**Visit note: gamma survey team, decommissioning site**

The team flies a directional gamma detector under its multirotors. Fixed to the airframe, the detector swings with every gust and the readings can't be placed on the map. They want a three-axis stabilised gimbal that carries the detector in a closed ball. Their own workshop will build and repair about 20 a year with ordinary tools.

**Detector**
- 0.8 kg, up to 50 × 50 × 60 mm, four M3 on 30 × 30 mm.
- Centre of mass 20 to 30 mm above its mounting face, up to 6 mm off fore and aft, 3 mm sideways.
- Needs battery voltage at 0.5 A and a two-wire data line.
- Looks along its length, through the ball. Within 8 mm of that line: no more than 1 mm of light metal. Plastic is fine.

**Motion**
- Yaw ±290°, roll ±45°, pitch from 40° up to straight down, all at 120°/s.
- Holds its aim within 0.5° in flight.

**Aircraft**
- Four M3 screws on a 120 mm square under the belly.
- Free space: 350 mm down, 200 mm radius, in every position.
- At most 1.8 kg without detector.
- Supply 8 to 25 V, normally a four-cell battery (16.8 V full), at most 5 A. Serial commands.

**Use**
- 3 g vertical in pull-ups and landings.
- A 50 N fore-and-aft knock at its lowest fixed point when set down.
- Rotor vibration must be kept from the detector. Whatever does this may fail without letting the gimbal fall.
- Comes off by hand, without tools. A lock left open must not drop it.
- Power can be cut at the gimbal.
- Dry weather, dusty, −10 to +40 °C. The ball should be bright, to keep the sun's heat out.

# The design

## What has to be held still

The ball with its fittings is put at 0.34 kg, so 1.14 kg with the detector. At 3 g that is 1.14 × 29.4 = 34 N. If the centre of mass lies on the axes, the motors only have to accelerate the load and cover small errors. One millimetre of error at 3 g costs 34 N × 1 mm = 0.034 N m. The layout therefore starts from balance.

## Layout

Yaw is on top. A twin-plate arm runs down behind the ball to the roll motor, and a fork from there holds the ball on both sides. Nothing stands in front, so the detector looks out freely from 40° up to straight down.

| Choice | Taken | Alternative | Why it loses |
|---|---|---|---|
| Drive | Direct brushless motors | Geared servos | Gear play uses up the 0.5°, and a balanced load needs no reduction |
| Ball support | Fork, about 17 N a side at 3 g | Pitch motor alone | Its bearings are 7.2 mm apart and the ball hangs 78.5 mm away: 34 × 85.7 / 7.2 = 405 N on the front one instead of 17. It would hold, but flex far more |
| Roll support | One motor behind | Second bearing in front | It would stand in the line of sight |
| Wires across yaw | Slip ring | Cable loop | A loop for 580° of travel needs room round the motor, and its pull disturbs the axis |
| Ball skin | Two spun shells on a band | Halves turned from solid | Nearly all of a 130 mm billet becomes chips, for a 0.8 mm wall |

## Motors and bearings

All three motors share one construction: a bell with bonded magnets, a stator on a bearing tube, and an encoder housing behind. Inertias are estimates. The demand is for 120°/s (2.1 rad/s), taken here in 0.1 s.

| Axis | Stator | Inertia, kg m² | Needed, N m | Rated / peak at 16.8 V, N m |
|---|---|---|---|---|
| Yaw | 52 × 8 | 0.007 | 0.15 | 0.14 / 0.27 |
| Roll | 41 × 8 | 0.0035 | 0.07 | 0.08 / 0.17 |
| Pitch | 35 × 6 | 0.0013 | 0.03 | 0.04 / 0.10 |

Once balanced, yaw exceeds its rated torque only while it speeds up or brakes this hard.

At 3 g the roll bearings are loaded hardest. About 1.5 kg hangs 92 mm ahead of the front one, with 10.2 mm between them: 44 N × 102 / 10.2 = 440 N at 3 g. A 6800 bearing is rated for 0.6 to 0.8 kN static, depending on its make. Hollow shafts let the leads through roll and pitch. Hard stops lie about 4 to 8° beyond the roll and pitch ranges asked for.

## Balance

- The detector slides 8 mm each way fore and aft on its carrier. The carrier moves 8 mm up and down and 4 mm sideways on its frame.
- A stainless counterweight, 34.5 mm across, offsets the pitch motor about the roll axis.
- The yaw bracket slides in 45 mm slots. With two of its three holes in use, the yaw axis can lie from 6.5 mm ahead of the ball's centre to 38.5 mm behind it.

## Ball

The band is 132 mm across and 33 mm wide and carries both pivots. Each shell stands on a ledge in it, and a nylon bow inside pulls it down by two screws at the pole. Those screws sit 16.5 mm off centre, so the line of sight meets only plastic and 0.8 mm of aluminium. The idler's inner ring floats 0.3 mm each way, so only the motor locates the ball sideways and the fork is not strained.

## Hanging it under the aircraft

Twelve silicone dampers sit in four groups. In flight the gimbal's plates rest on top of them, and the plates fixed to the aircraft's posts lie below. If dampers tear, the gimbal's plates land on those.

Each mount arm takes a quarter of 2.4 kg at 3 g, 17.6 N, at 43.9 mm from its outer cross screw. The section there is (13 − 4.2) × 5² / 6 = 36.7 mm³, which gives a nominal 21 MPa. The peak is estimated at 50, against a yield of about 240. The set-down knock asks for more, and sets the 5 mm.

A dovetail plate slides into a cam clamp loaded by disc springs, with 290 N when empty and 330 N with the plate in. The cam opens the jaw by 1.15 mm at most, which leaves 25.3 mm between the lips. The plate is 27.6 mm wide, so it can't drop. It slides out only with a sprung catch pressed down.

## Pieces, for 20 a year

No piece justifies a mould or die.

| Pieces | Material | Process and what it asks |
|---|---|---|
| Top block, clamp jaw and lever, bracket, hub, blocks, dovetail plate, payload carrier | Aluminium 6061-T6 | Milled; rounded inner corners |
| Bells, bases, housings, spacers, mount posts, cap, post saddle | Aluminium 6061-T6 | Turned, then drilled where needed; the saddle, the roll bell and base, and the yaw, roll and idler housings also milled |
| Band | Aluminium 6061-T6 | Turned, cross-drilled; spot faces start the drills on the curve |
| Shafts, idler pivot, counterweight | Stainless 303 | Turned; the pivot's hexagon broached, the counterweight drilled |
| Safety catch, draw nut | Stainless 303 | Catch turned and milled, nut milled |
| Trunnions | Drive 6061-T6, idler stainless 303 | Turned, then milled to a saddle |
| Arm plates, mount cross and arms, lower damper plates | 6061-T6, 2, 3 and 5 mm | Routed flat |
| Fork plates, prongs, upper damper plates | Phenolic laminate, 4 and 3 mm | Routed flat; low stress, about half aluminium's density |
| Rest post | Phenolic tube | Sawn |
| Shells | Aluminium 5052-H32, 0.8 mm | Spun, chromed except under the pole pieces |
| Carrier frame, weight ring | Aluminium 6061-T6 | Laser-cut |
| Pole pieces, tie bows, controller case | PA12 | Powder printed |
| Clamp and catch springs | Stainless 304 | Wound |
| Controller, encoder and sensor boards | FR4 | Etched, reflowed |

Bought: frameless motor sets, bearings, slip ring, dampers, disc springs, connectors, switch and screws.

## Power and leads

Each motor has 15 ohm between two leads, so it draws at stall 16.8 / 15 = 1.12 A. Three of them, 0.5 A for the detector and the logic make 3.9 A, behind a 4 A fuse. The slip ring has twelve ways of 1 A: four for each pole, two for commands, two for data. The controller lies between the arm plates. A rocker switch cuts the battery rail through transistors.

Roll, pitch, sensor and detector leads stay clear of yaw. The bundle for the fork leaves the arm in a rear loop, passes the roll shaft and is tied to the far prong. Signal leads pass the bushes with their plugs on.

## Assembly and service

Motors, clamp, fork, ball and mount are built as units. The arm stays open until every lead is plugged in and tied, and then the near plate, already threaded on the yaw leads, closes it. Dowels fix the far prong. The near prong takes its place from the idler pivot and is tightened last. Afterwards the near arm plate gives access to the controller. Pressed shafts and bonded stators are replaced as whole motors.

A tubular post under the roll motor takes set-down knocks. 50 N × 46.5 mm, over 3.9 mm from the screw to the edge of the motor's housing, pulls its M3 screw with about 600 N, against a yield of about 2.3 kN.

## Check against the brief

The tests named below are still to be done, and they hold up the gimbal's release.

- **Detector size and fixing:** met; at the top of its trim it reaches 34 mm above centre, and the sensor board starts at 36.
- **Detector balance:** slots reach 8, 8 and 4 mm; the remaining error is to be tested.
- **Detector supply and data:** provided; the resettable fuse must still hold 0.5 A on a hot board, to be tested.
- **Line of sight:** met, 0.8 mm of aluminium, if the chroming, which isn't light metal, is masked off under the pole pieces; the drawings must say so. With the detector trimmed 5 mm up or down, the nearest screw head is still 9 mm away.
- **Ranges:** met: yaw has no stop, roll stops at about ±49°, pitch at about 48° up and 94° down.
- **120°/s and 0.5° hold:** torque suffices at 16.8 V; to be tested.
- **Serial commands:** provided, through spring contacts and the slip ring; to be tested.
- **Aircraft screws:** met, M3 on 120 mm.
- **Depth 350 mm:** met, 316 mm at full roll, before damper sag.
- **Radius 200 mm:** met, 178 mm at most, with the rear loop and the yaw axis fully forward.
- **Mass 1.8 kg:** met on estimate. The first sum is 1.4 kg; the finished pieces may bring it to 1.6 kg. Part of that gain lies in the ball, whose loads would rise by up to a tenth.
- **Supply 8 to 25 V:** provided, though at 8 V yaw starts more slowly than the 0.1 s taken for it; above 16.8 V the duty is cut back. Fuse, lead and slip ring take a little of the 8 V, so drivers that need all of it could drop out; the ones chosen work from 4.5 to 35 V. At 8 V yaw has 0.13 N m at most, so it takes at least 0.007 × 2.1 / 0.13 = 0.11 s to reach 120°/s, not 0.1 s. The buyer must say if that will do; if not, yaw needs a winding of lower resistance, with its duty cut back at 16.8 V too, to spare the fuse and slip ring. Running at 8 V is to be tested.
- **5 A:** met, 3.9 A. The slip ring has almost no reserve, so its ways must be shown to share the current evenly, or the controller must cap the sum.
- **3 g:** met in the mount arms and roll bearings. The arm's neck is estimated at 92 MPa, to be tested.
- **50 N knock:** the post's joint and the mount's arms and cross hold, and the yaw bearings in a make rated for it; the yaw bracket and the clamp's eye bolt may yield, and the clamp and the gimbal's damper plates are to be tested. With the gimbal held rigidly at its top, the yaw bearings get 50 N × 251 / 17.2 mm = 0.73 kN. A 6801 is rated for about 0.7 to 1 kN static, so a make above 0.73 must be specified. Only 9.2 mm apart, as a shorter motor would have them, they would get 1.3 kN. A forward knock bends the yaw bracket's 6 mm part with 50 N × 219 mm / 89 mm³ = 123 MPa nominally. Across its rear screw holes only 53 mm³ is left, which makes 207 MPa, so it might yield and must be made thicker there before release. If it happens on the aircraft, each mount arm also gets 50 N × 288 / 240 mm = 60 N, nominally 72 MPa with a peak of about 165 at its screw holes, and the cross sees as much at its inner screws. At 3 mm both would see 200 MPa nominally and might yield, so they are 5 mm thick. The gimbal's damper plates are 3 mm thick, and their screws sit 19.3 mm from the middle of the dampers. Where the knock pulls them off the arms they see 60 × 19.3 / 11.7 = 99 MPa nominally, with a peak of about 230, close to yield; if they bend, they must be thicker there. The clamp's jaw is pulled with 50 N × 276 / 27 mm = 0.5 kN. Its 60° flank turns that into 0.5 × 1.73 = 0.9 kN outward, 14.6 mm above the heel screws, and the eye bolt holds the jaw only 5 mm above them. Without friction the bolt gets 0.9 × 14.6 / 5 = 2.6 kN, which flattens the disc springs and passes its yield of about 2.3 kN. A stronger one must take its place before release, with a draw nut to match. How much the dampers soften the blow is to be tested too.
- **Vibration:** to be tested. **Torn damper:** met.
- **Release by hand, open lock:** met.
- **Power cut:** met. There is no brake, so the axes then swing freely.
- **Heat and dust:** to be tested, and at −10 °C too. The detector's 16.8 V × 0.5 A = 8.4 W also heats the closed ball; how warm it gets must be worked out. At their rated torque the closed motors may run 35 K above the air, and the motors have narrow gaps but no seals. At +40 °C that makes 75 °C, which can burn a hand that grips a housing to take the gimbal off, so the controller allows only half the rated torque for good. That leaves a quarter of the heat, 9 K, and so 49 °C before the sun's share. One millimetre of balance error needs 0.011 N m in pitch and 0.015 N m in roll, against the 0.02 and 0.04 N m allowed.
- **Bright closed ball:** met. The shells are bright, the band is anodised clear and the pole pieces are printed in white, as a coloured band and black pole pieces would take in the sun's heat. Both hollow pivots are plugged: the idler's with rubber, the motor's with a slit foam plug that closes round its leads.
- **Own workshop:** screws and standard bearings throughout; shells, boards, laser-cut and printed pieces need a specialist or special machines.

design.py (build123d, millimetres) builds the pieces and their assembly, and ends with product, the parts list, where each made piece names the folder of its shop programs. Its other words: bodies: what moves as one, the first standing still; joins: how the copies of a body hold; joints: a tree, each at 0 in the pose drawn; after: joints that move first; holds_by: the pair that keeps a setting, or hand, or load; followers: pushed along until they touch; springs: their two ends; cables: drawn only; order: each copy with the way it comes from, and how far; show: about six seconds of the product at work; stands: false if it is held, hung or bolted down; mounted: what a wall, door or bench holds; slack: loose by nature, but captive; beside: lies by the product; carries: the load of its use; yearly: how many are made in a year; spec: the ratings, loads, sizes and flows of such a product; lead: screwed in along its way; drives: what moves each axis; tools: tool points with their payload. Part 1 of 4:

FILE: design.py
"""Three-axis direct-drive drone gimbal for a sensor sphere, with its damper mount lying beside it."""

import math
from dataclasses import dataclass

from build123d import *


# The gimbal's frame has its origin at the sphere's centre: x along the roll axis to the rear, y along the pitch axis, z parallel to the yaw axis.
LEAN = 3.5
SPHERE_TIP = 2
EDGE = 0.3  # broken edges and lead-ins
PLAY = 0.05  # pilots and bonded seats
PRESS = 0.02  # interference of dowels
DOWEL_D, DOWEL_L, DOWEL_DEEP = 2.5, 6, 3.5  # ISO 2338, pressed into one piece and a push fit in the other
DOWEL_TIGHT, DOWEL_SLIP = DOWEL_D - PRESS, DOWEL_D + PRESS
SHAFT_PRESS = 0.04  # of a motor shaft in its bell
RING_PRESS = 0.01  # of a bearing's outer ring, M7
RING_PLAY = 0.01  # an inner ring slides on its journal, g6, so that the wave washer can preload it
PITCHES = {2: 0.4, 2.5: 0.45, 3: 0.5}
CLEAR = {2: 2.2, 2.5: 2.7, 3: 3.2}
SINK_D = 6.8  # seat of an M3 countersunk head, ISO 10642
SPOT_D = 5  # counterbore for an M2.5 head

# Motors. Along each, z runs from the bell's face to the back of the encoder housing.
# The wave washer presses on the front bearing, and the rear one sits on the circlip: the weight that hangs from the yaw shaft rests on that clip and on the shaft's head.
BEARING_W = 5  # series 68
COIL_END = 1.8  # end windings
AIR_GAP = 0.4
MAGNET_T = 1  # rotor magnets, N35H; the rest of the ring is their steel yoke
SLOTS, POLES, WINDING_OHMS = 12, 14, 15  # the resistance is that between two leads
VOLTS, SUPPLY_AMPS, PAYLOAD_AMPS = 16.8, 4, 0.5  # a full four-cell battery, its fuse, and what the payload may draw for good
PAYLOAD_FUSE_AMPS, PAYLOAD_FUSE_VOLTS = 0.75, 33  # resettable fuse: hold current at 23 C, and highest voltage
BASE_T = 4  # plate of the stator base
SEAM = 0.3  # between bell and base
HEAD_H = 1.2  # shaft head: it seats on the bell, and is the pilot for the next link
BOSS_D, BOSS_H = 12, 1  # pilot on the back of a housing
HEAD_SEAT, BOSS_SEAT = HEAD_H + 0.2, BOSS_H + 0.2
WAVE_H, WAVE_T = 0.8, 0.2  # wave washer
CLIP_T, CLIP_SLOT = 1, 1.1  # circlip DIN 471
SENSE_D, SENSE_T, SENSE_SEAT = 17, 4, 3  # encoder magnet, 40 to 150 mT at the sensor, and its seat on the shaft
PHASE_D, PHASE_BORE, PHASE_HOLE = 3, 2.2, 3.1  # insulating bush for the phase wires
BUSH_D, BUSH_BORE, BUSH_FLANGE, BUSH_T, BUSH_SHORT, BUSH_LONG = 7, 6, 11, 0.5, 2.4, 4.5  # flanged bushes that line the wires' holes and pass a JST SH-4 plug
LEAD_HOLE = BUSH_D + 0.1
ENCODER_D, ENCODER_BORE, ENCODER_T, ENCODER_SPAN = 33.4, SENSE_D + 2 * AIR_GAP, 1, 220
ENCODER_PITCH = 28  # between the board's two screws
ENCODER_SOCKET = (12.5, 135)  # its radius and angle on the board
NYLON_T = 0.3  # washer under the board


@dataclass(frozen=True)
class Motor:
    d: float  # drum
    length: float
    bell: float  # length of the bell
    rim: float  # chamfer at its face
    face: float  # thickness of that face
    dish: float  # recess in that face
    relief: tuple  # lightening groove behind the face: inner and outer diameter, depth
    bolt: float  # thread in the face
    bolts: tuple  # the angles of those holes
    bolt_circle: float
    stator: float
    stack: float
    iron: tuple  # of the stator: width of a tooth, depth of the yoke and of a tooth's shoe
    ring: float  # outside of the magnet ring
    shaft: float
    bore: float
    groove: float  # circlip groove
    bearing: float
    back: float  # rear face of the base's plate
    skirt: float  # rim that centres the housing
    housing: float
    pilot: float
    room: float  # encoder room
    wall: float  # rear wall of the housing
    rim_circle: float  # four M2.5 join housing and base
    rim_sink: float  # depth of their counterbores
    lead: tuple  # radius and angle at which the leads pass the base
    tooth: float = 0  # height of the stop tooth on the bearing tube

    tube = property(lambda m: m.bearing + 3.5)
    seat = property(lambda m: m.bearing - RING_PRESS)
    neck = property(lambda m: m.shaft + 2.5)
    head = property(lambda m: m.neck + 2.5)
    tip = property(lambda m: m.shaft - 2)
    wave_z = property(lambda m: m.face + 0.2)
    front_z = property(lambda m: m.wave_z + WAVE_H)
    rear_z = property(lambda m: m.clip_z - BEARING_W)
    clip_z = property(lambda m: m.back - CLIP_T - EDGE)
    sense_z = property(lambda m: m.back + 0.5)
    end_z = property(lambda m: m.sense_z + SENSE_SEAT + EDGE)
    stack_z = property(lambda m: m.face + 0.4 + COIL_END)
    ring_z = property(lambda m: m.stack_z - 1)
    floor_z = property(lambda m: m.length - m.wall)


DIAGONALS = (45, 135, 225, 315)
YAW = Motor(d=67, length=36.5, bell=25, rim=1.5, face=4, dish=0, relief=(33, 57, 2.2), bolt=2.5, bolts=DIAGONALS, bolt_circle=26,
            stator=52, stack=8, iron=(4.8, 2.5, 1.8), ring=60, shaft=12, bore=8, groove=11.5, bearing=21,
            back=28.5, skirt=1.5, housing=62, pilot=60, room=47, wall=2.7, rim_circle=54, rim_sink=2, lead=(19, 0))
ROLL = Motor(d=52, length=31, bell=19.5, rim=0.8, face=5, dish=0.5, relief=(32, 46, 2.7), bolt=3, bolts=(90, 270), bolt_circle=26,
             stator=41, stack=8, iron=(3.6, 1.9, 1.5), ring=49, shaft=10, bore=6, groove=9.6, bearing=19,
             back=22.5, skirt=1, housing=52, pilot=49, room=36, wall=2.7, rim_circle=43.5, rim_sink=2.5, lead=(14.5, 30), tooth=2.8)
PITCH = Motor(d=46, length=26, bell=15, rim=0.8, face=4, dish=0, relief=(28, 40, 2.2), bolt=2.5, bolts=DIAGONALS, bolt_circle=22,
              stator=35, stack=6, iron=(3, 1.6, 1.3), ring=43, shaft=10, bore=6, groove=9.6, bearing=19,
              back=18.5, skirt=1, housing=46, pilot=43.5, room=34.5, wall=2, rim_circle=39, rim_sink=0, lead=(13.6, 0))
YAW_X, YAW_Z = 15, 186  # top of the yaw bell; the motor's length keeps its bearings 17.2 apart, for the knock as it is set down
ROLL_X = 90.5  # face of the roll bell
PITCH_Y = 71  # face of the pitch bell
YAW_FEET = [(x, y) for x in (-9, 9) for y in (-5.5, 5.5)]  # screws from the housing into the bracket
ROLL_FEET = [(-11, 0), (11, 0)]  # screws from the housing into the roll block
YAW_POCKET_R, YAW_POCKET_W, YAW_POCKET_SPAN = 25.5, 6, 54  # lightening pockets between the rim screws
ROLL_NOTCH_W, ROLL_NOTCH_DEEP = 4, 4  # way out for the roll motor's leads
ROLL_PANEL = (51, 111)  # sunk panel on each side of the roll housing, as angles from the top
ROLL_PANEL_DEEP, ROLL_PANEL_END = 0.6, 4
ROLL_RANGE, PITCH_RANGE, STOP_OVER = (-45, 45), (-40, 90), 5  # the hard stops lie this many degrees beyond the controller's ranges
TOOTH_SPAN, TOOTH_END, TOOTH_GROOVE_W, TOOTH_GROOVE_DEEP = 30, 6, 2.4, 2.1  # roll stop: the base's tooth runs in an arc groove of the bell
TOOTH_R = (ROLL.tube + ROLL.bearing) / 4
SLIP_D, SLIP_L, SLIP_FLANGE, SLIP_STEM = 7.9, 17, 0.7, 4  # capsule slip ring in the yaw shaft; a rubber bush drives its stem

# Top block and its lever clamp, about the yaw axis from the top of the bell.
# The dovetail plate slides in from the far side, over the safety catch, up to the key pin. The open jaw still overlaps it, so it leaves only with the catch pressed down.
TOP_TURN = 17
DOVETAIL_W, DOVETAIL_H, DOVETAIL_ANGLE = 28, 3.5, 60
TOP_FRONT, TOP_REAR, TOP_W, TOP_H = -13.5, 17, 32, 17
TOP_FOOT_H, TOP_FOOT_IN, TOP_CORNER = 2, 1, 1.5
TOP_ROOM_H, TOP_ROOM_W, TOP_ROOM_L, TOP_ROOM_REAR = 13.5, 10, 27, 12.5
BAY_X, BAY_W = -6.5, 16  # where the room holds the clamp's disc springs and nut
TOP_SEAT_Z = 6.5  # under the heads of its four screws
CONTACT_W, CONTACT_PITCH, CONTACT_Y, CONTACT_RISE = 4, 5, 7.5, 2.5
RELIEF_Z, RELIEF_THREAD, RELIEF_PITCH = 10, 5, 0.5  # strain relief of the supply lead, M5 x 0.5
RELIEF_D, RELIEF_L, SUPPLY_D = 5.5, 15, 3.5
SLEEVE_D = 5  # heat-shrink sleeve over the end of the braid
FUSE_D, FUSE_L, FUSE_SIDE, FUSE_AT, PLUG_HANG = 5.5, 12, 3, (82, -46), 15  # the fuse lies in the plus core, right behind the plug
PLUG_SIZE = (14, 5.2, 14)  # XT30 (2+2) plug behind the arm
JAW_IN, JAW_OUT, JAW_W, JAW_FOOT = -14.5, -20.5, 12, 1.2
JAW_GRIP = 0.15  # the shut jaw's flank stands this far into the plate's, which lifts the jaw off its guide pins' ends
HEEL_Y, HEEL_Z, HEEL_L = 3.4, 4, 6  # the jaw pivots on two set screws, which set its grip
KEY_AT, KEY_RISE, KEY_W, KEY_DEEP = (8, -13.7), 3, 3, 3.5  # a pin stops the dovetail plate, and takes it one way round only; the size of its notch
DRAW_Z = 9  # height of the clamp's eye bolt
# Three disc springs in series load the eye bolt: 290 N as they sit, 330 N with the plate in, 360 N over dead centre
DISCS, DISC_D, DISC_BORE, DISC_T, DISC_FREE, DISC_FITTED = 3, 8, 3.2, 0.5, 0.7, 0.58
NUT_T, NUT_W, NUT_H = 3, 10, 8.6  # draw nut; the room's ceiling keeps it, and the bolt locked in it, from turning
GUIDE_Y, GUIDE_Z, GUIDE_L, GUIDE_DEEP = 3.7, 14, 10, 5
GUIDE_REACH = GUIDE_L - GUIDE_DEEP - (TOP_FRONT - JAW_IN)
CATCH_AT, CATCH_D, CATCH_L, CATCH_RISE, CATCH_TRAVEL = (-8.5, 18.2), 5, 10.5, 3, 3.2  # safety catch: a sprung plunger with a 45 degree ramp
CATCH_FLOOR, CATCH_BOSS, CATCH_PIN_Z, CATCH_PIN_L, CATCH_SLOT = 3, (-5, 22.5), 13.5, 12, 2.7  # the thumb presses a pin that runs in a slot
CATCH_Z = TOP_H + CATCH_RISE - CATCH_L
CATCH_SPRING_D, CATCH_SPRING_FREE, CATCH_SPRING_FITTED = 4.5, 8.5, CATCH_Z - CATCH_FLOOR
SPRING_D, SPRING_WIRE, SPRING_FREE, SPRING_POCKET = 5, 0.4, 9, 4
GUIDE_HOLE, SPRING_SEAT = DOWEL_D + 0.1, SPRING_D + 0.5
SPRING_FITTED = TOP_FRONT - JAW_IN + SPRING_POCKET
CAM_R, CAM_THROW, CAM_PAST = 4.2, 0.6, 23  # the cam closes 23 degrees past its dead centre, and opens the jaw less than its lip overlaps the plate
CAM_REACH = CAM_R + CAM_THROW * math.cos(math.radians(CAM_PAST))
LEVER_X, LEVER_H, LEVER_L, LEVER_T = JAW_OUT - CAM_REACH, 14, 19, 3
LEVER_GAP, LEVER_PIN, EYE_D, EYE_BOLT_L = 5.2, 3, 6, 25

# Arm. Outlines are x, z and a corner radius.
ARM_T, ARM_GAP = 2, 18
ARM_CENTRE, ARM_TILT, ARM_W = (102, 91), 20, 46
SPACER_GRID, SPACER_D, SPACER_THREAD = (40, 74), 5, 5.5
BRACKET_TOP = YAW_Z - YAW.length
ARM_TOP, ARM_NOSE, ARM_HEEL = BRACKET_TOP - 0.2, 30.5, -16.5
ROLL_BACK = ROLL_X + ROLL.length
SLOT_Z, SLOT_X = 142, (37.5, 82.5)
BRACKET_HOLES = (39, 59, 79)  # with the screws in the front pair, the yaw axis goes back to x = 38.5; in the rear pair, forward to x = -6.5
SLOT_SCREWS = BRACKET_HOLES[1:]
CUP_D, CUP_H = 10.5, 2.5
GROMMET_AT, GROMMET_HOLE, GROMMET_D, GROMMET_LIP, GROMMET_BORE = (59.5, 129), 8, 12, 1.8, 5
SWITCH_ALONG = -24.5
BRACKET_NOSE, BRACKET_STEP, BRACKET_TAIL, BRACKET_T, BRACKET_H = 2, 34.5, 83, 6, 11.5
CHANNEL_W, CHANNEL_DEEP, WINDOW_X, WINDOW_W = 4, 4.2, (33, 46), 7  # cable way in the bracket
BLOCK_T, BLOCK_Z, BLOCK_SCREWS = 7, (-15.5, 18), (-8, 14)  # roll block
BLOCK_RECESS = (BUSH_FLANGE + 0.5, 1)  # for the flange of its wire bush
CASE_WALL, CASE_FLOOR, CASE_BOSS_D, CASE_BOSS_H, CASE_WINDOW = 1.2, 1, 6.5, 4, (26, 58)
BUNDLE_D, TIE_W, TIE_T = 4.2, 2, 0.6  # the leads that go through the roll shaft, and the ties round them
CLEAT_AT, CLEAT_W, CLEAT_L, CLEAT_T = (13, -33), 6, 8, 3  # a bridge in the case, to which that bundle is tied
CLEAT_H = (ARM_GAP - BUNDLE_D) / 2
BOARD_SIZE, BOARD_T, BOARD_ALONG, BOARD_HOLES, BOARD_CORNER = (40, 54), 1.6, 7, (33, 47), 2
SOCKETS = {"supply": (0, 23), "yaw": (-16, 14), "yaw encoder": (-16.5, 5.5), "roll encoder": (-16.5, -6.5), "roll": (-16, -16),
           "pitch": (16, -16), "pitch encoder": (16.5, -6.5), "imu": (16.5, 2), "switch": (16.5, 10), "payload": (-8.7, -23.9)}  # on the controller board
PHASE_PITCH = 2  # JST PH motor sockets
INSERT_D, INSERT_L = 3, 3  # M2 heat-set insert
POST_X, POST_D, POST_BORE, POST_L, POST_TOP = 113, 16, 14, 45, -27.5
SADDLE_PLUG, SADDLE_COLLAR, SADDLE_SCREW, SADDLE_SEAT, SADDLE_SLOT = 12, 3, 3.8, 1.5, 6.2
SADDLE_STEP, SADDLE_CLEAR = ROLL_X + ROLL.bell + 1 - POST_X, 0.6  # where it clears the turning bell

# Power switch
ROCKER_SWITCH_L = 15  # rim length, in front of the panel
ROCKER_SWITCH_W = 10.5  # rim width
ROCKER_SWITCH_RIM = 1.5  # rim thickness
ROCKER_SWITCH_CUT_L = 13.5  # cut-out length
ROCKER_SWITCH_CUT_W = 8.5  # cut-out width
ROCKER_SWITCH_PANEL_MIN = 0.8  # thinnest panel
ROCKER_SWITCH_PANEL_MAX = 2  # thickest panel
ROCKER_SWITCH_DEPTH = 10.5  # body depth behind the panel's front, without the tabs
ROCKER_SWITCH_TILT = 11  # tilt of the rocker to either side
ROCKER_SWITCH_TAB_W = 2.8  # width of the push-on tabs
ROCKER_SWITCH_TAB_L = 6  # length of the tabs
ROCKER_SWITCH_TABS = [[0, 0], [5, 0]]  # tabs' places, x and y

# Fork. Outlines are x, y and a corner radius.
FORK_T, FORK_GAP, FORK_HALF = 4, 12, 77
FORK_REAR, FORK_FRONT, FORK_INNER = 89, 48, 65
FORK_OUTLINE = [(FORK_REAR, 41, 6), (75, FORK_HALF, 2), (FORK_FRONT, FORK_HALF, 2), (FORK_FRONT, FORK_INNER, 2), (67, FORK_INNER, 3), (76, 36, 6)]
HUB_T, HUB_L, HUB_PITCH = 10, 68, 29.5
HUB_FLANGE = (36, 19, 4)
HUB_RECESS = (BUSH_FLANGE + 0.5, HEAD_SEAT + BUSH_T)  # for the flange of the rear wire bush
HUB_BORE = BUSH_BORE + 0.2  # between the two bushes
HUB_X, HUB_FLANGE_T = FORK_REAR - HUB_T / 2, ROLL_X + ROLL.dish - FORK_REAR
THUMB_D, THUMB_H, THUMB_L = 9, 9, 16
CORNER_X, CORNER_Y, CORNER_SCREWS = (51, 73), 66, (59.5, 69.5)
PRONG_Y = FORK_HALF - FORK_T  # inner face of the near prong
CORNER_SCREW_Y = (CORNER_Y + PRONG_Y) / 2
PRONG_END, PRONG_SCREWS, PRONG_D, PRONG_BLEND = 70.5, (55.5, 65.5), 38, 12
FAR_Y = PITCH_Y + PITCH.length  # inner face of the far prong
FAR_END, FAR_SCREWS, FAR_PINS, FAR_T = 48, (33, 41), (28.5, 45.5), 7
# Dowels fix both corners and the far prong. The near prong takes its place from the idler pivot, and is tightened last.
NEAR_CORNER_PINS, FAR_CORNER_PINS = [(x, -CORNER_SCREW_Y) for x in (53.5, 64.5)], [(x, 73.7) for x in (53.5, 70.5)]  # in the lower plate
FORK_TIE_X, FORK_TIE_REACH = sum(FAR_SCREWS) / 2, 4  # the bundle is tied to the far prong, over its screws' heads
FAR_OUTLINE = [(CORNER_X[1], CORNER_Y, 1), (CORNER_X[1], FORK_HALF - 1, 1), (60, FORK_HALF - 1, 4), (48, FAR_Y, 2),
               (26, FAR_Y, 1), (26, FAR_Y - FAR_T, 1), (42, FAR_Y - FAR_T, 4), (55, CORNER_Y, 2)]
IDLER_BORE, IDLER_BEARING, IDLER_SPIGOT, IDLER_FLANGE, IDLER_CIRCLE = 12, 21, 23, 4, 32.5  # bearing 6801
PIVOT_HEAD, PIVOT_HEAD_H, PIVOT_MOUTH, PIVOT_MOUTH_DEEP, PIVOT_KEY = 16.5, 1, 8, 4, 5
PIVOT_D, PIVOT_PITCH, PIVOT_THREAD, PIVOT_PILOT = 10, 1, 5.5, 4.5  # M10 x 1; the pilot beyond it centres the pivot in the band
PIVOT_FLOAT = 0.3  # the idler's inner ring slides this far each way, so only the motor locates the sphere along its axis
PIVOT_PLUG_L, PIVOT_PLUG_BORE = 3.5, 3.4  # plugs close both hollow pivots; the bore is that of the motor's, as its leads spread it
WEIGHT_AT, WEIGHT_D, WEIGHT_T, WEIGHT_BOSS, WEIGHT_BOSS_H = (37.5, -9.5), 34.5, 14.5, 20.5, 1.5  # it balances the pitch motor about the roll axis
WEIGHT_CIRCLE, WEIGHT_TURN, WEIGHT_SINK = 27, 63, 3.2
STAR_D, STAR_T, STAR_POINTS, STAR_TURN, STAR_NOTCH_R, STAR_NOTCH_DEEP = 37.5, 2, 12, 28, 4, 1.7  # scalloped ring under the counterweight
STAR_BORE = 20
STOP_R, STOP_L, STOP_TOP, STOP_W, STOP_DEEP = 12.5, 10, 71.1, 2.9, 2.4  # pitch stop: a pin in an arc groove

# Sphere. Band and shells have z along the poles; trunnions have z along the pitch axis.
BAND_R, BAND_W, BAND_BORE = 66, 33, 123
REBATE_D, REBATE_DEEP = 124.6, 2.1  # each shell's rim stands on the ledge of a rebate
WEB_BORE, WEB_T, WEB_CIRCLE, BAND_HOLE = 107, 3.2, 114, 8
CAP_D, CAP_T, CAP_TOP, CAP_STEM, CAP_STEM_L = 26.5, 1.5, 64.3, 10, 2
SHELL_R, SHELL_T, SHELL_POLE, SHELL_HOLE, SHELL_BLEND = 64, 0.8, 58.9, 10, 4
SHELL_PLAY = 0.5  # of the spun skirt in its rebate
POLE_D, POLE_RIM, POLE_CROWN, STUD_R, STUD_PITCH, POLE_SEAT = 50, 1, 3.4, 2.1, 5.5, 1.2
SADDLE_W, SADDLE_SCREW_X = 24, 6  # trunnion saddles
IDLER_T, IDLER_REACH, IDLER_SCREW_Y, IDLER_SEAT = 3, 25.5, 19.5, 65
DRIVE_T, DRIVE_REACH, DRIVE_SCREW_Y, DRIVE_SEAT, DRIVE_HUB, DRIVE_BOLT_SEAT = 4, 31, 25.5, 64, 28, 68.5
IDLER_HUB, IDLER_NOSE, BAND_SPOT = 17, 14.6, 3
IDLER_PAD, IDLER_PAD_Y = 30, PRONG_Y - IDLER_FLANGE - 0.5  # holds the stop pin close to its groove
IDLER_PINS, DRIVE_PINS, PIN_IN_BAND, PIN_HOLE = STOP_R, 19, 2.5, 4  # two dowels locate each trunnion; one of the idler's is the stop pin

# The payload slides fore and aft on its carrier, the carrier up and down and sideways on its frame, until their centre of mass lies on the pitch and roll axes.
PAYLOAD_GRID, TRIM_ALONG, TRIM_UP, TRIM_ACROSS = 30, 8, 8, 4  # M3 pattern, and the travel each way
FRAME_T, FRAME_W, FRAME_TOP, FRAME_R = 2.5, 10, 48, 60.5
FRAME_Y, FRAME_Z = WEB_CIRCLE / 2 / math.sqrt(2), WEB_T / 2 + FRAME_T
CARRIER_X, CARRIER_T, CARRIER_L, CARRIER_W, CARRIER_WAIST, CARRIER_WINDOW = -24, 3, 56, 41, 54, (18, 40)
EAR_T, EAR_H, EAR_IN, EAR_OUT, EAR_ROOT, EAR_CHAMFER, TRIM_X = 4, 9.5, 32, 48, 38, 6, -19
TIE_R = 3 * STUD_PITCH  # screws of the pole pieces
BOW_R, BOW_T, BOW_W, BOW_REACH, BOW_CROWN = 61.5, 5.5, 5, 60.3, (52, 57)  # a bow holds each shell, and leaves the bay free
BOW_FOOT_T, BOW_FOOT_W, BOW_TURN, BOW_BOSS, BOW_INSERT = 3, 6.6, 6, 7, (3.5, 4)
BOW_DRAW = 0.5  # the pole screws spring the bow up by this much, so that it pulls the shell onto its ledge; it is drawn unsprung
IMU_X, IMU_SIZE, IMU_T, IMU_PITCH, IMU_LIFT = 43, (14, 39), 1, 17, 3
IMU_SOCKETS = {"imu": (3.2, 15), "payload lead": (-2.6, 15), "payload": (0, -15.9)}

MOUNT_AT, MOUNT_TURN = (-177, 10), -4.6
MOUNT_SQUARE, MOUNT_T, MOUNT_Z = 120, 3, 12.5  # MOUNT_Z: underside of the cross
CROSS_T = 5  # of the cross and the arms, for the knock as it is set down; MOUNT_T is that of the damper plates
CLUSTER_R = MOUNT_SQUARE / math.sqrt(2)
CROSS_R, CROSS_W, CROSS_BLEND, CROSS_SCREWS, CROSS_HOLE = 46, 14, 22, (31, 41), 6
LEG_R, LEG_W, LEG_SCREW, LEG_PIN = (25, 73.5), 13, 65.5, 70.5
PRESS_NUT_D, PRESS_NUT_H, PRESS_NUT_HOLE, PRESS_NUT_SHANK = 5.6, 1.5, 4.2, 1.5  # M3 broaching nuts under the arms
DAMPER_R, DAMPER_D, DAMPER_NECK, DAMPER_BALL, DAMPER_CAP, DAMPER_BORE = 11.5, 15.5, 9, 9.5, 2.5, 4
LOBE_R, LOBE_BLEND, TAIL_W, TAIL_R = 8.5, 4, 11, 60.5
MOUNT_POST_D, MOUNT_POST_L, MOUNT_POST_HOLE, MOUNT_POST_THREAD = 6, MOUNT_Z + MOUNT_T + DAMPER_BALL, 8.5, 6.5
SHOE_L, SHOE_W, SHOE_H, SHOE_GROOVE, SHOE_CORNER, SHOE_HOLES, SHOE_BORE = 31, 27.6, 8, 4, 2, (19, 16), 3.5  # dovetail plate
SHOE_SCALLOPS = ((-11, 5.5), (0, 7), (11, 5.5))  # round widenings of its slot: place and diameter
STRIP_L, STRIP_T, STRIP_DEEP, STRIP_RAMP, STRIP_TAIL = 28, 2, 3.5, 3, 1.5
DUCT_W, DUCT_DEEP = 2.8, 2.5  # under the strip, for its solder tails and wires, which its glue pots
COMMAND_X, COMMAND_SIZE = -7, (7, 6, 4)  # socket for the aircraft's lead, under the cross

UP = (Align.CENTER, Align.CENTER, Align.MIN)
DOWN = (Align.CENTER, Align.CENTER, Align.MAX)
FLANK = 1 / math.tan(math.radians(DOVETAIL_ANGLE))


def polar(r, angle):
    return r * math.cos(math.radians(angle)), r * math.sin(math.radians(angle))


def ring_of(d, angles):
    return [polar(d / 2, a) for a in angles]


def grid_of(width, length):
    return [(x * width / 2, y * length / 2) for x in (-1, 1) for y in (-1, 1)]


def rise(r, x):
    """Height of a circle of radius r at x from its centre."""
    return math.sqrt(r * r - x * x)


def on(x, y, z, normal):
    """A place on a face whose outward normal is given."""
    return Plane((x, y, z), z_dir=normal).location


def outline(corners, plane=Plane.XY):
    """A sketch through corners (u, v, radius)."""
    with BuildSketch(plane) as sketch:
        with BuildLine():
            Polyline(*[c[:2] for c in corners], close=True)
        make_face()
        for u, v, radius in corners:
            if radius:
                fillet(sketch.vertices().sort_by_distance((u, v, 0))[0], radius)
    return sketch.sketch


def section(outside, inside):
    """The half section of a turned piece. Both lists rise along z as (diameter, z), or (diameter, z, radius) at the end of an arc."""
    with BuildSketch(Plane.XZ) as sketch:
        with BuildLine():
            for points in (outside, inside):
                for a, b in zip(points, points[1:]):
                    if len(b) == 3:
                        RadiusArc((a[0] / 2, a[1]), (b[0] / 2, b[1]), -b[2])
                    else:
                        Line((a[0] / 2, a[1]), (b[0] / 2, b[1]))
            for a, b in ((outside[0], inside[0]), (outside[-1], inside[-1])):
                if a != b:
                    Line((a[0] / 2, a[1]), (b[0] / 2, b[1]))
        make_face()
    return sketch.sketch


def barrel(d, z0, z1, edge=EDGE):
    return [(d - 2 * edge, z0), (d, z0 + edge), (d, z1 - edge), (d - 2 * edge, z1)]


def bore(d, z0, z1):
    return [(d, z0), (d, z1)]


def drill_depth(thread, depth):
    return depth + 3 * PITCHES[thread]


def hole(d, depth):
    """A plain hole into the face at each current location."""
    Cylinder(d / 2, depth, align=DOWN, mode=Mode.SUBTRACT)


def pilot(d, depth):
    """A recess that centres the next piece, with its lead-in."""
    hole(d, depth)
    Cone(d / 2, d / 2 + EDGE, EDGE, align=DOWN, mode=Mode.SUBTRACT)


def blind_tapped(thread, depth):
    hole(thread, depth)
    hole(thread - PITCHES[thread], drill_depth(thread, depth))


def countersunk(depth):
    hole(CLEAR[3], depth)
    Cone(CLEAR[3] / 2, SINK_D / 2, (SINK_D - CLEAR[3]) / 2, align=DOWN, mode=Mode.SUBTRACT)


# Motors

def bell_profile(m):
    seat = m.ring + PLAY
    dish = [(m.d - 5, 0), (m.d - 5 - 2 * m.dish, m.dish)] if m.dish else []
    outside = [(m.d - 2 * m.rim, 0), (m.d, m.rim), (m.d, m.bell - EDGE), (m.d - 2 * EDGE, m.bell)]
    inside = [*dish, (m.neck + 2 * EDGE, m.dish), (m.neck, m.dish + EDGE), (m.neck, m.face), (m.ring - 2, m.face), (m.ring - 2, m.ring_z),
              (seat, m.ring_z), (seat, m.bell - EDGE), (seat + 2 * EDGE, m.bell)]
    return outside, inside


def bell(m):
    with BuildPart() as part:
        revolve(section(*bell_profile(m)), Axis.Z)
        with BuildSketch(Plane.XY.offset(m.face)):
            Circle(m.relief[1] / 2)
            Circle(m.relief[0] / 2, mode=Mode.SUBTRACT)
        extrude(amount=-m.relief[2], mode=Mode.SUBTRACT)
        with Locations(*[(x, y, m.face) for x, y in ring_of(m.bolt_circle, m.bolts)]):
            hole(m.bolt, m.face)
    return part.part


def base_profile(m):
    tube, shoulder, step, land = m.tube - PLAY, m.tube + 1, m.ring - 0.6, m.bearing - 2.2
    stack_end, plate_z, ring_z, end = m.stack_z + m.stack, m.back - BASE_T, m.bell + SEAM, m.back + m.skirt
    tooth_out, tooth_in = ([(d, m.front_z - m.tooth)] if m.tooth else [] for d in (tube - 2 * EDGE, m.seat + 2 * EDGE))
    outside = [*tooth_out, (tube - 2 * EDGE, m.front_z), (tube, m.front_z + EDGE), (tube, stack_end), (shoulder, stack_end), (shoulder, plate_z),
               (step, plate_z), (step, ring_z), *barrel(m.d, ring_z, end)]
    inside = [*tooth_in, (m.seat + 2 * EDGE, m.front_z), (m.seat, m.front_z + EDGE), (m.seat, m.front_z + BEARING_W), (land, m.front_z + BEARING_W),
              (land, m.rear_z), (m.seat, m.rear_z), (m.seat, m.back - EDGE), (m.seat + 2 * EDGE, m.back),
              (m.pilot, m.back), (m.pilot, end - EDGE), (m.pilot + 2 * EDGE, end)]
    return outside, inside


def encoder_screws(m):
    return ring_of(ENCODER_PITCH, (m.lead[1] + 90, m.lead[1] - 90))


def base(m):
    with BuildPart() as part:
        revolve(section(*base_profile(m)), Axis.Z)
        for d, places in ((2.5, ring_of(m.rim_circle, DIAGONALS)), (2, encoder_screws(m)), (PHASE_HOLE, [polar(*m.lead)])):
            with Locations(*[(x, y, m.back) for x, y in places]):
                hole(d, BASE_T)
    return part.part


def housing_profile(m):
    spigot, shoulder, boss, end = m.pilot - PLAY, m.back + m.skirt + 0.1, BOSS_D - PLAY, m.length + BOSS_H
    outside = [(spigot - 2 * EDGE, m.back), (spigot, m.back + EDGE), (spigot, shoulder), (m.housing, shoulder), (m.housing, m.length - 0.8),
               (m.housing - 1.6, m.length), (boss, m.length), (boss, end - EDGE), (boss - 2 * EDGE, end)]
    return outside, [(m.room, m.back), (m.room, m.floor_z), (LEAD_HOLE, m.floor_z), (LEAD_HOLE, end)]


def housing(m):
    with BuildPart() as part:
        revolve(section(*housing_profile(m)), Axis.Z)
        with Locations(*[(x, y, m.length) for x, y in ring_of(m.rim_circle, DIAGONALS)]):
            hole(CLEAR[2.5], m.length - m.back)
            if m.rim_sink:
                hole(SPOT_D, m.rim_sink)
    return part.part


def shaft_profile(m):
    neck, head, journal, tip = m.neck + SHAFT_PRESS, m.head - PLAY, m.shaft - RING_PLAY, m.tip - PLAY
    groove_end, top = m.clip_z + CLIP_T, m.dish - HEAD_H
    outside = [(head - 2 * EDGE, top), (head, top + EDGE), (head, m.dish), (neck, m.dish), (neck, m.wave_z - EDGE), (neck - EDGE, m.wave_z),
               (journal, m.wave_z), (journal, groove_end - CLIP_SLOT), (m.groove, groove_end - CLIP_SLOT), (m.groove, groove_end), (journal, groove_end),
               (journal, m.sense_z - 0.2), (journal - 0.4, m.sense_z), (tip, m.sense_z), (tip, m.end_z - EDGE), (tip - 2 * EDGE, m.end_z)]
    return outside, [(m.bore + 2 * EDGE, top), (m.bore, top + EDGE), (m.bore, m.end_z)]


def turned(profile):
    with BuildPart() as part:
        revolve(section(*profile), Axis.Z)
    return part.part


def make_yaw_bell():
    return bell(YAW)


def tooth_groove():
    reach = ROLL_RANGE[1] + STOP_OVER + TOOTH_SPAN / 2 - math.degrees(TOOTH_GROOVE_W / 2 / TOOTH_R)
    with BuildSketch(Plane.XY.offset(ROLL.face)) as sketch:
        SlotArc(CenterArc((0, 0), TOOTH_R, -reach, 2 * reach, mode=Mode.PRIVATE), TOOTH_GROOVE_W)
    return sketch.sketch


def make_roll_bell():
    with BuildPart() as part:
        add(bell(ROLL))
        extrude(tooth_groove(), TOOTH_GROOVE_DEEP, dir=(0, 0, -1), mode=Mode.SUBTRACT)
    return part.part


def make_pitch_bell():
    return bell(PITCH)


def make_yaw_base():
    return base(YAW)


TOOTH_CLEAR = TOOTH_SPAN / 2 + math.degrees(TOOTH_END / 2 / TOOTH_R)  # the slot that cuts away the tube's collar beside the tooth has its round end centred at this angle


def make_roll_base():
    with BuildPart() as part:
        add(base(ROLL))
        with BuildSketch(Plane.XY.offset(ROLL.front_z)):
            SlotArc(CenterArc((0, 0), TOOTH_R, TOOTH_CLEAR, 360 - 2 * TOOTH_CLEAR, mode=Mode.PRIVATE), TOOTH_END)
        extrude(amount=-ROLL.tooth, mode=Mode.SUBTRACT)
    return part.part


def make_pitch_base():
    return base(PITCH)


def make_yaw_shaft():
    return turned(shaft_profile(YAW))


def make_roll_shaft():
    return turned(shaft_profile(ROLL))


def make_pitch_shaft():
    return turned(shaft_profile(PITCH))


def make_yaw_housing():
    with BuildPart() as part:
        add(housing(YAW))
        with BuildSketch(Plane.XY.offset(YAW.back)):
            for angle in range(0, 360, 90):
                SlotArc(CenterArc((0, 0), YAW_POCKET_R, angle - YAW_POCKET_SPAN / 2, YAW_POCKET_SPAN, mode=Mode.PRIVATE), YAW_POCKET_W)
        extrude(amount=YAW.floor_z - YAW.back, mode=Mode.SUBTRACT)
        with Locations(*[on(x, y, YAW.floor_z, (0, 0, -1)) for x, y in YAW_FEET]):
            countersunk(YAW.wall)
        with Locations((*polar(*YAW.lead), YAW.length)):
            hole(LEAD_HOLE, YAW.wall)
    return part.part


ROLL_PANEL_R = ROLL.housing / 2 - ROLL_PANEL_DEEP + ROLL_PANEL_END / 2
POST_SCREW_Z = POST_X + SADDLE_SCREW - ROLL_X


def make_roll_housing():
    with BuildPart() as part:
        add(housing(ROLL))
        with Locations(*[on(x, y, ROLL.floor_z, (0, 0, -1)) for x, y in ROLL_FEET]):
            countersunk(ROLL.wall)
        with BuildSketch(Plane.XY.offset(ROLL.back)):
            with PolarLocations(ROLL.housing / 2 - 4, 1, ROLL.lead[1]):
                Rectangle(12, ROLL_NOTCH_W)
        extrude(amount=ROLL_NOTCH_DEEP, mode=Mode.SUBTRACT)
        with BuildSketch(Plane.XY.offset(ROLL.back + ROLL.skirt)):
            for start in (ROLL_PANEL[0], -ROLL_PANEL[1]):
                SlotArc(CenterArc((0, 0), ROLL_PANEL_R, start, ROLL_PANEL[1] - ROLL_PANEL[0], mode=Mode.PRIVATE), ROLL_PANEL_END)
        extrude(amount=ROLL.length - ROLL.back, mode=Mode.SUBTRACT)
        with Locations(on(-ROLL.housing / 2, 0, POST_SCREW_Z, (-1, 0, 0))):
            hole(3, (ROLL.housing - ROLL.room) / 2 + 1)
    return part.part


def make_pitch_housing():
    with BuildPart() as part:
        add(housing(PITCH))
        with Locations((*polar(*PITCH.lead), PITCH.length)):
            hole(LEAD_HOLE, PITCH.wall)
    return part.part


def make_encoder_board():
    with BuildPart() as part:
        with BuildSketch():
            Circle(ENCODER_D / 2)
            Circle(ENCODER_BORE / 2, mode=Mode.SUBTRACT)
            opening = 180 - ENCODER_SPAN / 2
            Polygon((0, 0), *[polar(2 * ENCODER_D, a) for a in (-opening, 0, opening)], align=None, mode=Mode.SUBTRACT)
            with Locations(*ring_of(ENCODER_PITCH, (90, 270))):
                Circle(CLEAR[2] / 2, mode=Mode.SUBTRACT)
        extrude(amount=ENCODER_T)
    return part.part


def make_stator(m):
    """Bought: a lamination stack with a coil on each tooth."""
    tooth_w, yoke_t, shoe_t = m.iron
    root, shoe = m.tube / 2 + yoke_t, m.stator / 2 - shoe_t
    with BuildPart() as part:
        with BuildSketch():
            Circle(m.stator / 2)
            Circle(shoe, mode=Mode.SUBTRACT)
            with PolarLocations(shoe, SLOTS):
                Rectangle(4, 1.6, mode=Mode.SUBTRACT)
            Circle(root)
            with PolarLocations((root + shoe) / 2, SLOTS, 180 / SLOTS):
                Rectangle(shoe - root + 0.8, tooth_w)
            Circle(m.tube / 2, mode=Mode.SUBTRACT)
        extrude(amount=m.stack)
        with BuildSketch(Plane.XY.offset(-COIL_END)):
            with PolarLocations(0, SLOTS, 180 / SLOTS):
                wide = math.tan(math.pi / SLOTS) * 0.85
                Polygon(*[(r, side * r * wide) for r, side in ((root + 0.3, -1), (shoe - 0.8, -1), (shoe - 0.8, 1), (root + 0.3, 1))], align=None)
        extrude(amount=m.stack + 2 * COIL_END)
    return part.part


def make_magnet_ring(m):
    """Bought: a steel yoke with its magnets bonded in."""
    face = m.stator / 2 + AIR_GAP
    with BuildPart() as part:
        revolve(section(barrel(m.ring, 0, m.stack + 2), bore(2 * face, 0, m.stack + 2)), Axis.Z)
        with PolarLocations(face, POLES):
            Box(2 * MAGNET_T, 1.6, m.stack + 2, align=UP, mode=Mode.SUBTRACT)
    return part.part


def make_inner_ring(d):
    return turned((bore(d + 2.9, 0, BEARING_W), [(d + 2 * EDGE, 0), (d, EDGE), (d, BEARING_W - EDGE), (d + 2 * EDGE, BEARING_W)]))


def make_outer_ring(d, outer):
    land, shield = outer - 2.4, d + 2.95
    inside = [(land, 0), (land, EDGE), (shield, EDGE), (shield, BEARING_W - EDGE), (land, BEARING_W - EDGE), (land, BEARING_W)]
    return turned((barrel(outer, 0, BEARING_W), inside))


def make_wave_washer(d):
    def wave(radius):
        crest = (WAVE_H - WAVE_T) / 2
        return Edge.make_spline([(*polar(radius, a), crest + crest * math.cos(math.radians(3 * a))) for a in range(0, 360, 10)], periodic=True)

    with BuildPart() as part:
        extrude(Face.make_surface_from_curves(wave(d / 2 + 0.1), wave(d / 2 + 3)), amount=WAVE_T, dir=(0, 0, 1))
    return part.part


def make_circlip(groove, gap, lug_w, eye):
    inner, lug, back = groove / 2, 3.3, 1.8
    across = (gap + lug_w) / 2
    with BuildPart() as part:
        with BuildSketch():
            with Locations((0, 0.2 * back)):
                Circle(inner + 0.8 * back)
            with Locations((-across, -0.6 * inner), (across, -0.6 * inner)):
                Rectangle(lug_w, inner + lug, align=(Align.CENTER, Align.MAX))
            Circle(inner + lug, mode=Mode.INTERSECT)
            Circle(inner, mode=Mode.SUBTRACT)
            Rectangle(gap, inner + 2 * lug, align=(Align.CENTER, Align.MAX), mode=Mode.SUBTRACT)
            with Locations(*[(x, -rise(inner + lug - eye, across)) for x in (-across, across)]):
                Circle(eye / 2, mode=Mode.SUBTRACT)
        extrude(amount=CLIP_T)
    return part.part


def make_sense_magnet(m):
    return turned((barrel(SENSE_D, 0, SENSE_T), [(m.tip + 2 * EDGE, 0), (m.tip, EDGE), (m.tip, SENSE_T)]))


def make_slip_ring_case():
    outside = [(SLIP_D, -SLIP_L), (SLIP_D, 0), (SLIP_D + 1.6, 0), (SLIP_D + 1.6, SLIP_FLANGE)]
    return turned((outside, [(0, -SLIP_L), (0, 1 - SLIP_L), (SLIP_STEM + 0.1, 1 - SLIP_L), (SLIP_STEM + 0.1, SLIP_FLANGE)]))


SLIP_END = YAW.floor_z + 1.5 - YAW.end_z


def make_slip_ring_rotor():
    return turned((barrel(SLIP_STEM, 1.05 - SLIP_L, SLIP_END), bore(0, 1.05 - SLIP_L, SLIP_END)))


# Top block and clamp

def top_outline(inset):
    return [(x, y, TOP_CORNER) for x, y in ((TOP_FRONT + inset, inset - TOP_W / 2), (TOP_REAR - inset, inset - TOP_W / 2),
                                            (TOP_REAR - inset, TOP_W / 2 - inset), (TOP_FRONT + inset, TOP_W / 2 - inset))]


LIP_X = DOVETAIL_W / 2 - (DOVETAIL_H - EDGE) * FLANK
LIP_Z = TOP_H + DOVETAIL_H


def catch_slot():
    slack = (CATCH_SLOT - DOWEL_D) / 2
    with BuildSketch(Plane.XZ.offset(-CATCH_BOSS[1])) as sketch:
        with Locations((CATCH_AT[0], CATCH_PIN_Z - CATCH_TRAVEL / 2)):
            SlotCenterToCenter(CATCH_TRAVEL - 2 * slack, CATCH_SLOT, rotation=90)
    return sketch.sketch


def make_top_block():
    boss_x, boss_y = CATCH_BOSS
    boss = [(boss_x + boss_y - TOP_W / 2, TOP_W / 2, 6.5), (boss_x, boss_y, 3), (TOP_FRONT, boss_y, TOP_CORNER)]
    with BuildPart() as part:
        extrude(outline(top_outline(TOP_FOOT_IN)), TOP_FOOT_H)
        extrude(outline(top_outline(0)[:3] + boss, Plane.XY.offset(TOP_FOOT_H)), LIP_Z - TOP_FOOT_H)
        way = [(TOP_FRONT, TOP_H, 0), (DOVETAIL_W / 2, TOP_H, 0), (LIP_X, LIP_Z - EDGE, 0), (LIP_X, LIP_Z, 0), (TOP_FRONT, LIP_Z, 0)]
        extrude(outline(way, Plane.XZ), TOP_W, both=True, mode=Mode.SUBTRACT)
        with BuildSketch():
            RectangleRounded(TOP_ROOM_W, TOP_ROOM_L, 3.5)
            RectangleRounded(-2 * BAY_X, BAY_W, 3.5)
            with Locations(((TOP_ROOM_REAR - TOP_ROOM_W / 2) / 2, 0)):
                RectangleRounded(TOP_ROOM_REAR + TOP_ROOM_W / 2, TOP_ROOM_W, 3.5)
        extrude(amount=TOP_ROOM_H, mode=Mode.SUBTRACT)
        with Locations(on(0, 0, 0, (0, 0, -1))):
            pilot(YAW.head, HEAD_SEAT)
        with BuildSketch(Plane.XY.offset(TOP_ROOM_H)):
            with Locations((0, CONTACT_Y)):
                SlotCenterToCenter(2 * CONTACT_PITCH, CONTACT_W, rotation=90)
        extrude(amount=TOP_H - TOP_ROOM_H, mode=Mode.SUBTRACT)
        with Locations(*[(x, y, TOP_H) for x, y in ring_of(YAW.bolt_circle, YAW.bolts)]):
            hole(CLEAR[2.5], TOP_H)
            hole(SPOT_D, TOP_H - TOP_SEAT_Z)
        with Locations(on(TOP_FRONT, 0, DRAW_Z, (-1, 0, 0))):
            hole(CLEAR[3], -TOP_FRONT)
        with Locations(*[on(TOP_FRONT, y, GUIDE_Z, (-1, 0, 0)) for y in (-GUIDE_Y, GUIDE_Y)]):
            hole(DOWEL_TIGHT, GUIDE_DEEP + 0.5)
        with Locations(on(TOP_REAR, 0, RELIEF_Z, (1, 0, 0))):
            hole(RELIEF_THREAD, TOP_REAR - TOP_ROOM_W / 2)
        with Locations((*KEY_AT, TOP_H)):
            hole(DOWEL_TIGHT, DOWEL_DEEP)
        with Locations((*CATCH_AT, TOP_H)):
            hole(CATCH_D, TOP_H - CATCH_FLOOR)
        extrude(catch_slot(), boss_y - CATCH_AT[1], dir=(0, -1, 0), mode=Mode.SUBTRACT)
    return part.part


def make_clamp_jaw():
    root_z, lip = TOP_H + (JAW_IN + DOVETAIL_W / 2 - JAW_GRIP) / FLANK, JAW_GRIP - LIP_X
    corners = [(JAW_OUT, JAW_FOOT, 0.5), (JAW_IN, JAW_FOOT, 0), (JAW_IN, root_z, 0), (lip, LIP_Z - EDGE, 0), (lip, LIP_Z, 0), (JAW_OUT, LIP_Z, 1)]
    with BuildPart() as part:
        extrude(outline(corners, Plane.XZ), JAW_W / 2, both=True)
        with Locations(on(JAW_IN, 0, DRAW_Z, (1, 0, 0))):
            hole(CLEAR[3], JAW_IN - JAW_OUT)
            hole(SPRING_SEAT, SPRING_POCKET)
        with Locations(*[on(JAW_IN, y, GUIDE_Z, (1, 0, 0)) for y in (-GUIDE_Y, GUIDE_Y)]):
            hole(GUIDE_HOLE, GUIDE_REACH)
        with Locations(*[on(JAW_IN, y, HEEL_Z, (1, 0, 0)) for y in (-HEEL_Y, HEEL_Y)]):
            hole(3, JAW_IN - JAW_OUT)
    return part.part


def make_draw_nut():
    with BuildPart() as part:
        with BuildSketch():
            RectangleRounded(NUT_H, NUT_W, 1)
            Circle(1.5, mode=Mode.SUBTRACT)
        extrude(amount=NUT_T)
    return part.part


def make_disc_spring():
    """Bought, and drawn as flat as it sits."""
    cone = DISC_FITTED - DISC_T
    return turned((bore(DISC_D, 0, DISC_T), bore(DISC_BORE, cone, DISC_FITTED)))


def catch_profile():
    return barrel(CATCH_D - 2 * PLAY, 0, CATCH_L, 0.2), bore(0, 0, CATCH_L)


def make_safety_catch():
    r = CATCH_D / 2
    ramp = [(r, CATCH_L - CATCH_TRAVEL, 0), (r, CATCH_L, 0), (r - CATCH_TRAVEL, CATCH_L, 0)]
    with BuildPart() as part:
        revolve(section(*catch_profile()), Axis.Z)
        extrude(outline(ramp, Plane.YZ), CATCH_D, both=True, mode=Mode.SUBTRACT)
        with Locations(on(0, r, CATCH_PIN_Z - CATCH_Z, (0, 1, 0))):
            hole(DOWEL_TIGHT, CATCH_D)
    return part.part


def make_catch_spring():
    return make_sleeve(CATCH_SPRING_D, CATCH_SPRING_D - 2 * SPRING_WIRE, CATCH_SPRING_FITTED)


LEVER_WEB = -(EYE_D / 2 + 1.2)


def make_clamp_lever():
    cam = polar(CAM_THROW, CAM_PAST)
    back = CAM_REACH - LEVER_T
    with BuildPart() as part:
        with BuildSketch():
            with Locations(cam):
                Circle(CAM_R)
            add(outline([(CAM_REACH, cam[1], 0), (cam[0] - CAM_R / 2, cam[1] - CAM_R / 2, 0), (back, -LEVER_L / 2, 6), (back, -LEVER_L, 1.2), (CAM_REACH, -LEVER_L, 1.2)]))
            Circle((LEVER_PIN - PRESS) / 2, mode=Mode.SUBTRACT)
        extrude(amount=LEVER_H / 2, both=True)
        with Locations((0, LEVER_WEB, 0)):
            Box(4 * CAM_R, 4 * CAM_R, LEVER_GAP, align=(Align.CENTER, Align.MIN, Align.CENTER), mode=Mode.SUBTRACT)
    return part.part


def make_clamp_spring():
    return turned((bore(SPRING_D, 0, SPRING_FITTED), bore(SPRING_D - 2 * SPRING_WIRE, 0, SPRING_FITTED)))


def make_eye_bolt():
    with BuildPart() as part:
        Cylinder(EYE_D / 2, LEVER_GAP - 0.2)
        Cylinder(1.5, EYE_BOLT_L, rotation=(0, 90, 0), align=UP)
        Cylinder((LEVER_PIN + PLAY) / 2, LEVER_GAP, mode=Mode.SUBTRACT)
    return part.part


def make_spring_contacts():
    with BuildPart() as part:
        with BuildSketch():
            SlotCenterToCenter(2 * CONTACT_PITCH, CONTACT_W - 2 * PLAY, rotation=90)
        extrude(amount=TOP_ROOM_H - TOP_H)
        with GridLocations(0, CONTACT_PITCH, 1, 3):
            Cylinder(0.55, CONTACT_RISE, align=UP)
            Cylinder(0.4, TOP_H - TOP_ROOM_H + 2, align=DOWN)
        fillet(part.edges().group_by(Axis.Z)[-1], 0.4)
    return part.part


def make_strain_relief():
    outside = [(RELIEF_THREAD, -4), (RELIEF_THREAD, 0), (RELIEF_D + 0.5, 0), (RELIEF_D + 0.5, 1), (RELIEF_D, 1), (RELIEF_D, RELIEF_L - 1.5), (RELIEF_D - 1.2, RELIEF_L)]
    return turned((outside, bore(SUPPLY_D + 0.1, -4, RELIEF_L)))


def make_supply_plug():
    wide, thick, long = PLUG_SIZE
    with BuildPart() as part:
        with BuildSketch() as sketch:
            Rectangle(wide, thick)
            chamfer(sketch.vertices().group_by(Axis.X)[0], 1.5)
        extrude(amount=-long)
        with BuildSketch(Plane.XY.offset(-long)):
            offset(sketch.sketch_local, -0.7, kind=Kind.INTERSECTION)
            with Locations((-4, 0), (1, 0)):
                Circle(1, mode=Mode.SUBTRACT)
            with Locations((4.8, -1), (4.8, 1)):
                Circle(0.4, mode=Mode.SUBTRACT)
        extrude(amount=5, mode=Mode.SUBTRACT)
    return part.part


def make_supply_fuse():
    """Bought. The lead's other cores run on through its boot, beside the fuse."""
    with BuildPart() as part:
        with BuildSketch():
            SlotCenterPoint((FUSE_SIDE / 2, 0), (0, 0), FUSE_D)
        extrude(amount=-FUSE_L)
        chamfer(part.edges().filter_by(Plane.XY), 0.5)
        hole(SUPPLY_D + 0.1, FUSE_L)
    return part.part


def make_lead_sleeve():
    """Bought. It follows the supply lead's first bend."""
    start, middle, end = [(AT_TOP.inverse() * Pos(place)).position for body, place, heading in SLEEVE_BEND]
    with BuildPart() as part:
        with BuildLine() as path:
            ThreePointArc(start, middle, end)
        with BuildSketch(Plane(path.line @ 0, z_dir=path.line % 0)):
            Circle(SLEEVE_D / 2)
            Circle((SUPPLY_D + 0.1) / 2, mode=Mode.SUBTRACT)
        sweep()
    return part.part

# Arm

def along_arm(across, along):
    (ax, az), (bx, bz) = polar(across, ARM_TILT), polar(along, ARM_TILT + 90)
    return ARM_CENTRE[0] + ax + bx, ARM_CENTRE[1] + az + bz


ARM_OUTLINE = [(ARM_NOSE, ARM_TOP, 1.5), (ARM_NOSE, 134.5, 3), (*along_arm(-ARM_W / 2, 28), 3), (*along_arm(-ARM_W / 2, -38), 4), (99, 39, 8), (107, 32.5, 8),
               (ROLL_BACK + 0.2, 26, 2), (ROLL_BACK + 0.2, ARM_HEEL, 1), (128.5, ARM_HEEL, 1.5), (*along_arm(ARM_W / 2, -53), 3),
               (*along_arm(ARM_W / 2, 39), 4), (BRACKET_TAIL + 1, ARM_TOP, 3)]
SPACERS = [along_arm(*p) for p in grid_of(*SPACER_GRID)]
BLOCK_X = ROLL_BACK + BLOCK_T / 2
SWITCH_HOLE = (ROCKER_SWITCH_CUT_L + 0.2, ROCKER_SWITCH_CUT_W)


def make_far_arm_plate():
    with BuildPart() as part:
        with BuildSketch():
            add(outline(ARM_OUTLINE))
            with Locations(((SLOT_X[0] + SLOT_X[1]) / 2, SLOT_Z)):
                SlotCenterToCenter(SLOT_X[1] - SLOT_X[0], CLEAR[3], mode=Mode.SUBTRACT)
            with Locations(*SPACERS):
                Circle(CLEAR[2.5] / 2, mode=Mode.SUBTRACT)
            with Locations(*[(BLOCK_X, z) for z in BLOCK_SCREWS]):
                Circle(CLEAR[3] / 2, mode=Mode.SUBTRACT)
        extrude(amount=ARM_T)
    return part.part


def make_near_arm_plate():
    with BuildPart() as part:
        add(make_far_arm_plate())
        with BuildSketch():
            with Locations(GROMMET_AT):
                Circle(GROMMET_HOLE / 2)
            with Locations(along_arm(0, SWITCH_ALONG)):
                RectangleRounded(*SWITCH_HOLE, 0.55, rotation=ARM_TILT)
        extrude(amount=ARM_T, mode=Mode.SUBTRACT)
    return part.part


def pillar(d, length, thread, depth):
    """A round post, tapped at both ends."""
    with BuildPart() as part:
        revolve(section(barrel(d, 0, length, 0.2), bore(0, 0, length)), Axis.Z)
        with Locations(on(0, 0, 0, (0, 0, -1)), on(0, 0, length, (0, 0, 1))):
            blind_tapped(thread, depth)
    return part.part


def make_arm_spacer():
    return pillar(SPACER_D, ARM_GAP, 2.5, SPACER_THREAD)


def make_yaw_bracket():
    """Its origin lies on the yaw axis, on its top face."""
    nose, step, tail = (x - YAW_X for x in (BRACKET_NOSE, BRACKET_STEP, BRACKET_TAIL))
    side = [(nose, 0, 0), (nose, -BRACKET_T, 0.5), (step - 3, -BRACKET_T, 4.5), (step, -BRACKET_H, 2), (tail, -BRACKET_H, 2), (tail, 0, 0.5)]
    with BuildPart() as part:
        extrude(outline(side, Plane.XZ), ARM_GAP / 2, both=True)
        pilot(BOSS_D, BOSS_SEAT)
        with BuildSketch():
            SlotCenterPoint(((WINDOW_X[0] - YAW_X) / 2, 0), (0, 0), CHANNEL_W)
        extrude(amount=-CHANNEL_DEEP, mode=Mode.SUBTRACT)
        with BuildSketch():
            SlotCenterPoint((sum(WINDOW_X) / 2 - YAW_X, 0), (WINDOW_X[1] - YAW_X, 0), WINDOW_W)
        extrude(amount=-BRACKET_H, mode=Mode.SUBTRACT)
        with Locations(*YAW_FEET):
            hole(3, BRACKET_T)
        with Locations(*[on(x - YAW_X, -ARM_GAP / 2, SLOT_Z - BRACKET_TOP, (0, -1, 0)) for x in BRACKET_HOLES]):
            hole(3, ARM_GAP)
    return part.part


BLOCK_THREAD = 4.8


def make_roll_block():
    """Like the roll motor, it has x upward and z along the roll axis."""
    with BuildPart() as part:
        with BuildSketch():
            with Locations((sum(BLOCK_Z) / 2, 0)):
                RectangleRounded(BLOCK_Z[1] - BLOCK_Z[0], ARM_GAP, 1)
            Circle(LEAD_HOLE / 2, mode=Mode.SUBTRACT)
            with Locations(*ROLL_FEET):
                Circle(1.5, mode=Mode.SUBTRACT)
        extrude(amount=BLOCK_T)
        with Locations(on(0, 0, 0, (0, 0, -1))):
            pilot(BOSS_D, BOSS_SEAT)
        with Locations((0, 0, BLOCK_T)):
            hole(*BLOCK_RECESS)
        with Locations(*[on(x, side * ARM_GAP / 2, BLOCK_T / 2, (0, side, 0)) for x in BLOCK_SCREWS for side in (-1, 1)]):
            blind_tapped(3, BLOCK_THREAD)
    return part.part


BOARD_SCREWS = [(x, y + BOARD_ALONG) for x, y in grid_of(*BOARD_HOLES)]


def make_controller_case():
    """It closes both edges of the arm, and lies between the plates and the four spacers."""
    width = ARM_W - 0.4
    with BuildPart() as part:
        Box(width, SPACER_GRID[1], ARM_GAP, align=UP)
        with Locations((0, 0, CASE_FLOOR)):
            Box(width - 2 * CASE_WALL, SPACER_GRID[1], ARM_GAP, align=UP, mode=Mode.SUBTRACT)
        with BuildSketch():
            RectangleRounded(*CASE_WINDOW, 4)
            with Locations(*grid_of(*SPACER_GRID)):
                Circle(SPACER_D / 2 + 0.15)
            with Locations(*grid_of(width, SPACER_GRID[1])):
                Rectangle(4, SPACER_D - 1)
        extrude(amount=ARM_GAP, mode=Mode.SUBTRACT)
        with Locations(*BOARD_SCREWS):
            Cylinder(CASE_BOSS_D / 2, CASE_BOSS_H, align=UP)
            Cylinder(INSERT_D / 2, CASE_BOSS_H, align=UP, mode=Mode.SUBTRACT)
        with Locations((*CLEAT_AT, CASE_FLOOR)):
            Box(CLEAT_W, CLEAT_L, CLEAT_H - CASE_FLOOR, align=UP)
            Box(CLEAT_W, TIE_W + 1, CLEAT_H - CLEAT_T - CASE_FLOOR, align=UP, mode=Mode.SUBTRACT)
    return part.part


def make_controller_board():
    with BuildPart() as part:
        with BuildSketch():
            RectangleRounded(*BOARD_SIZE, BOARD_CORNER)
            with Locations(*grid_of(*BOARD_HOLES)):
                Circle(CLEAR[2] / 2, mode=Mode.SUBTRACT)
        extrude(amount=BOARD_T)
    return part.part


def make_post():
    return turned((bore(POST_D, -POST_L, 0), bore(POST_BORE, -POST_L, 0)))


def saddle_profile():
    plug = POST_BORE - 0.2
    return [(plug - 1, -SADDLE_PLUG), (plug, 0.5 - SADDLE_PLUG), (plug, 0), (POST_D, 0), (POST_D, SADDLE_COLLAR)], bore(0, -SADDLE_PLUG, SADDLE_COLLAR)
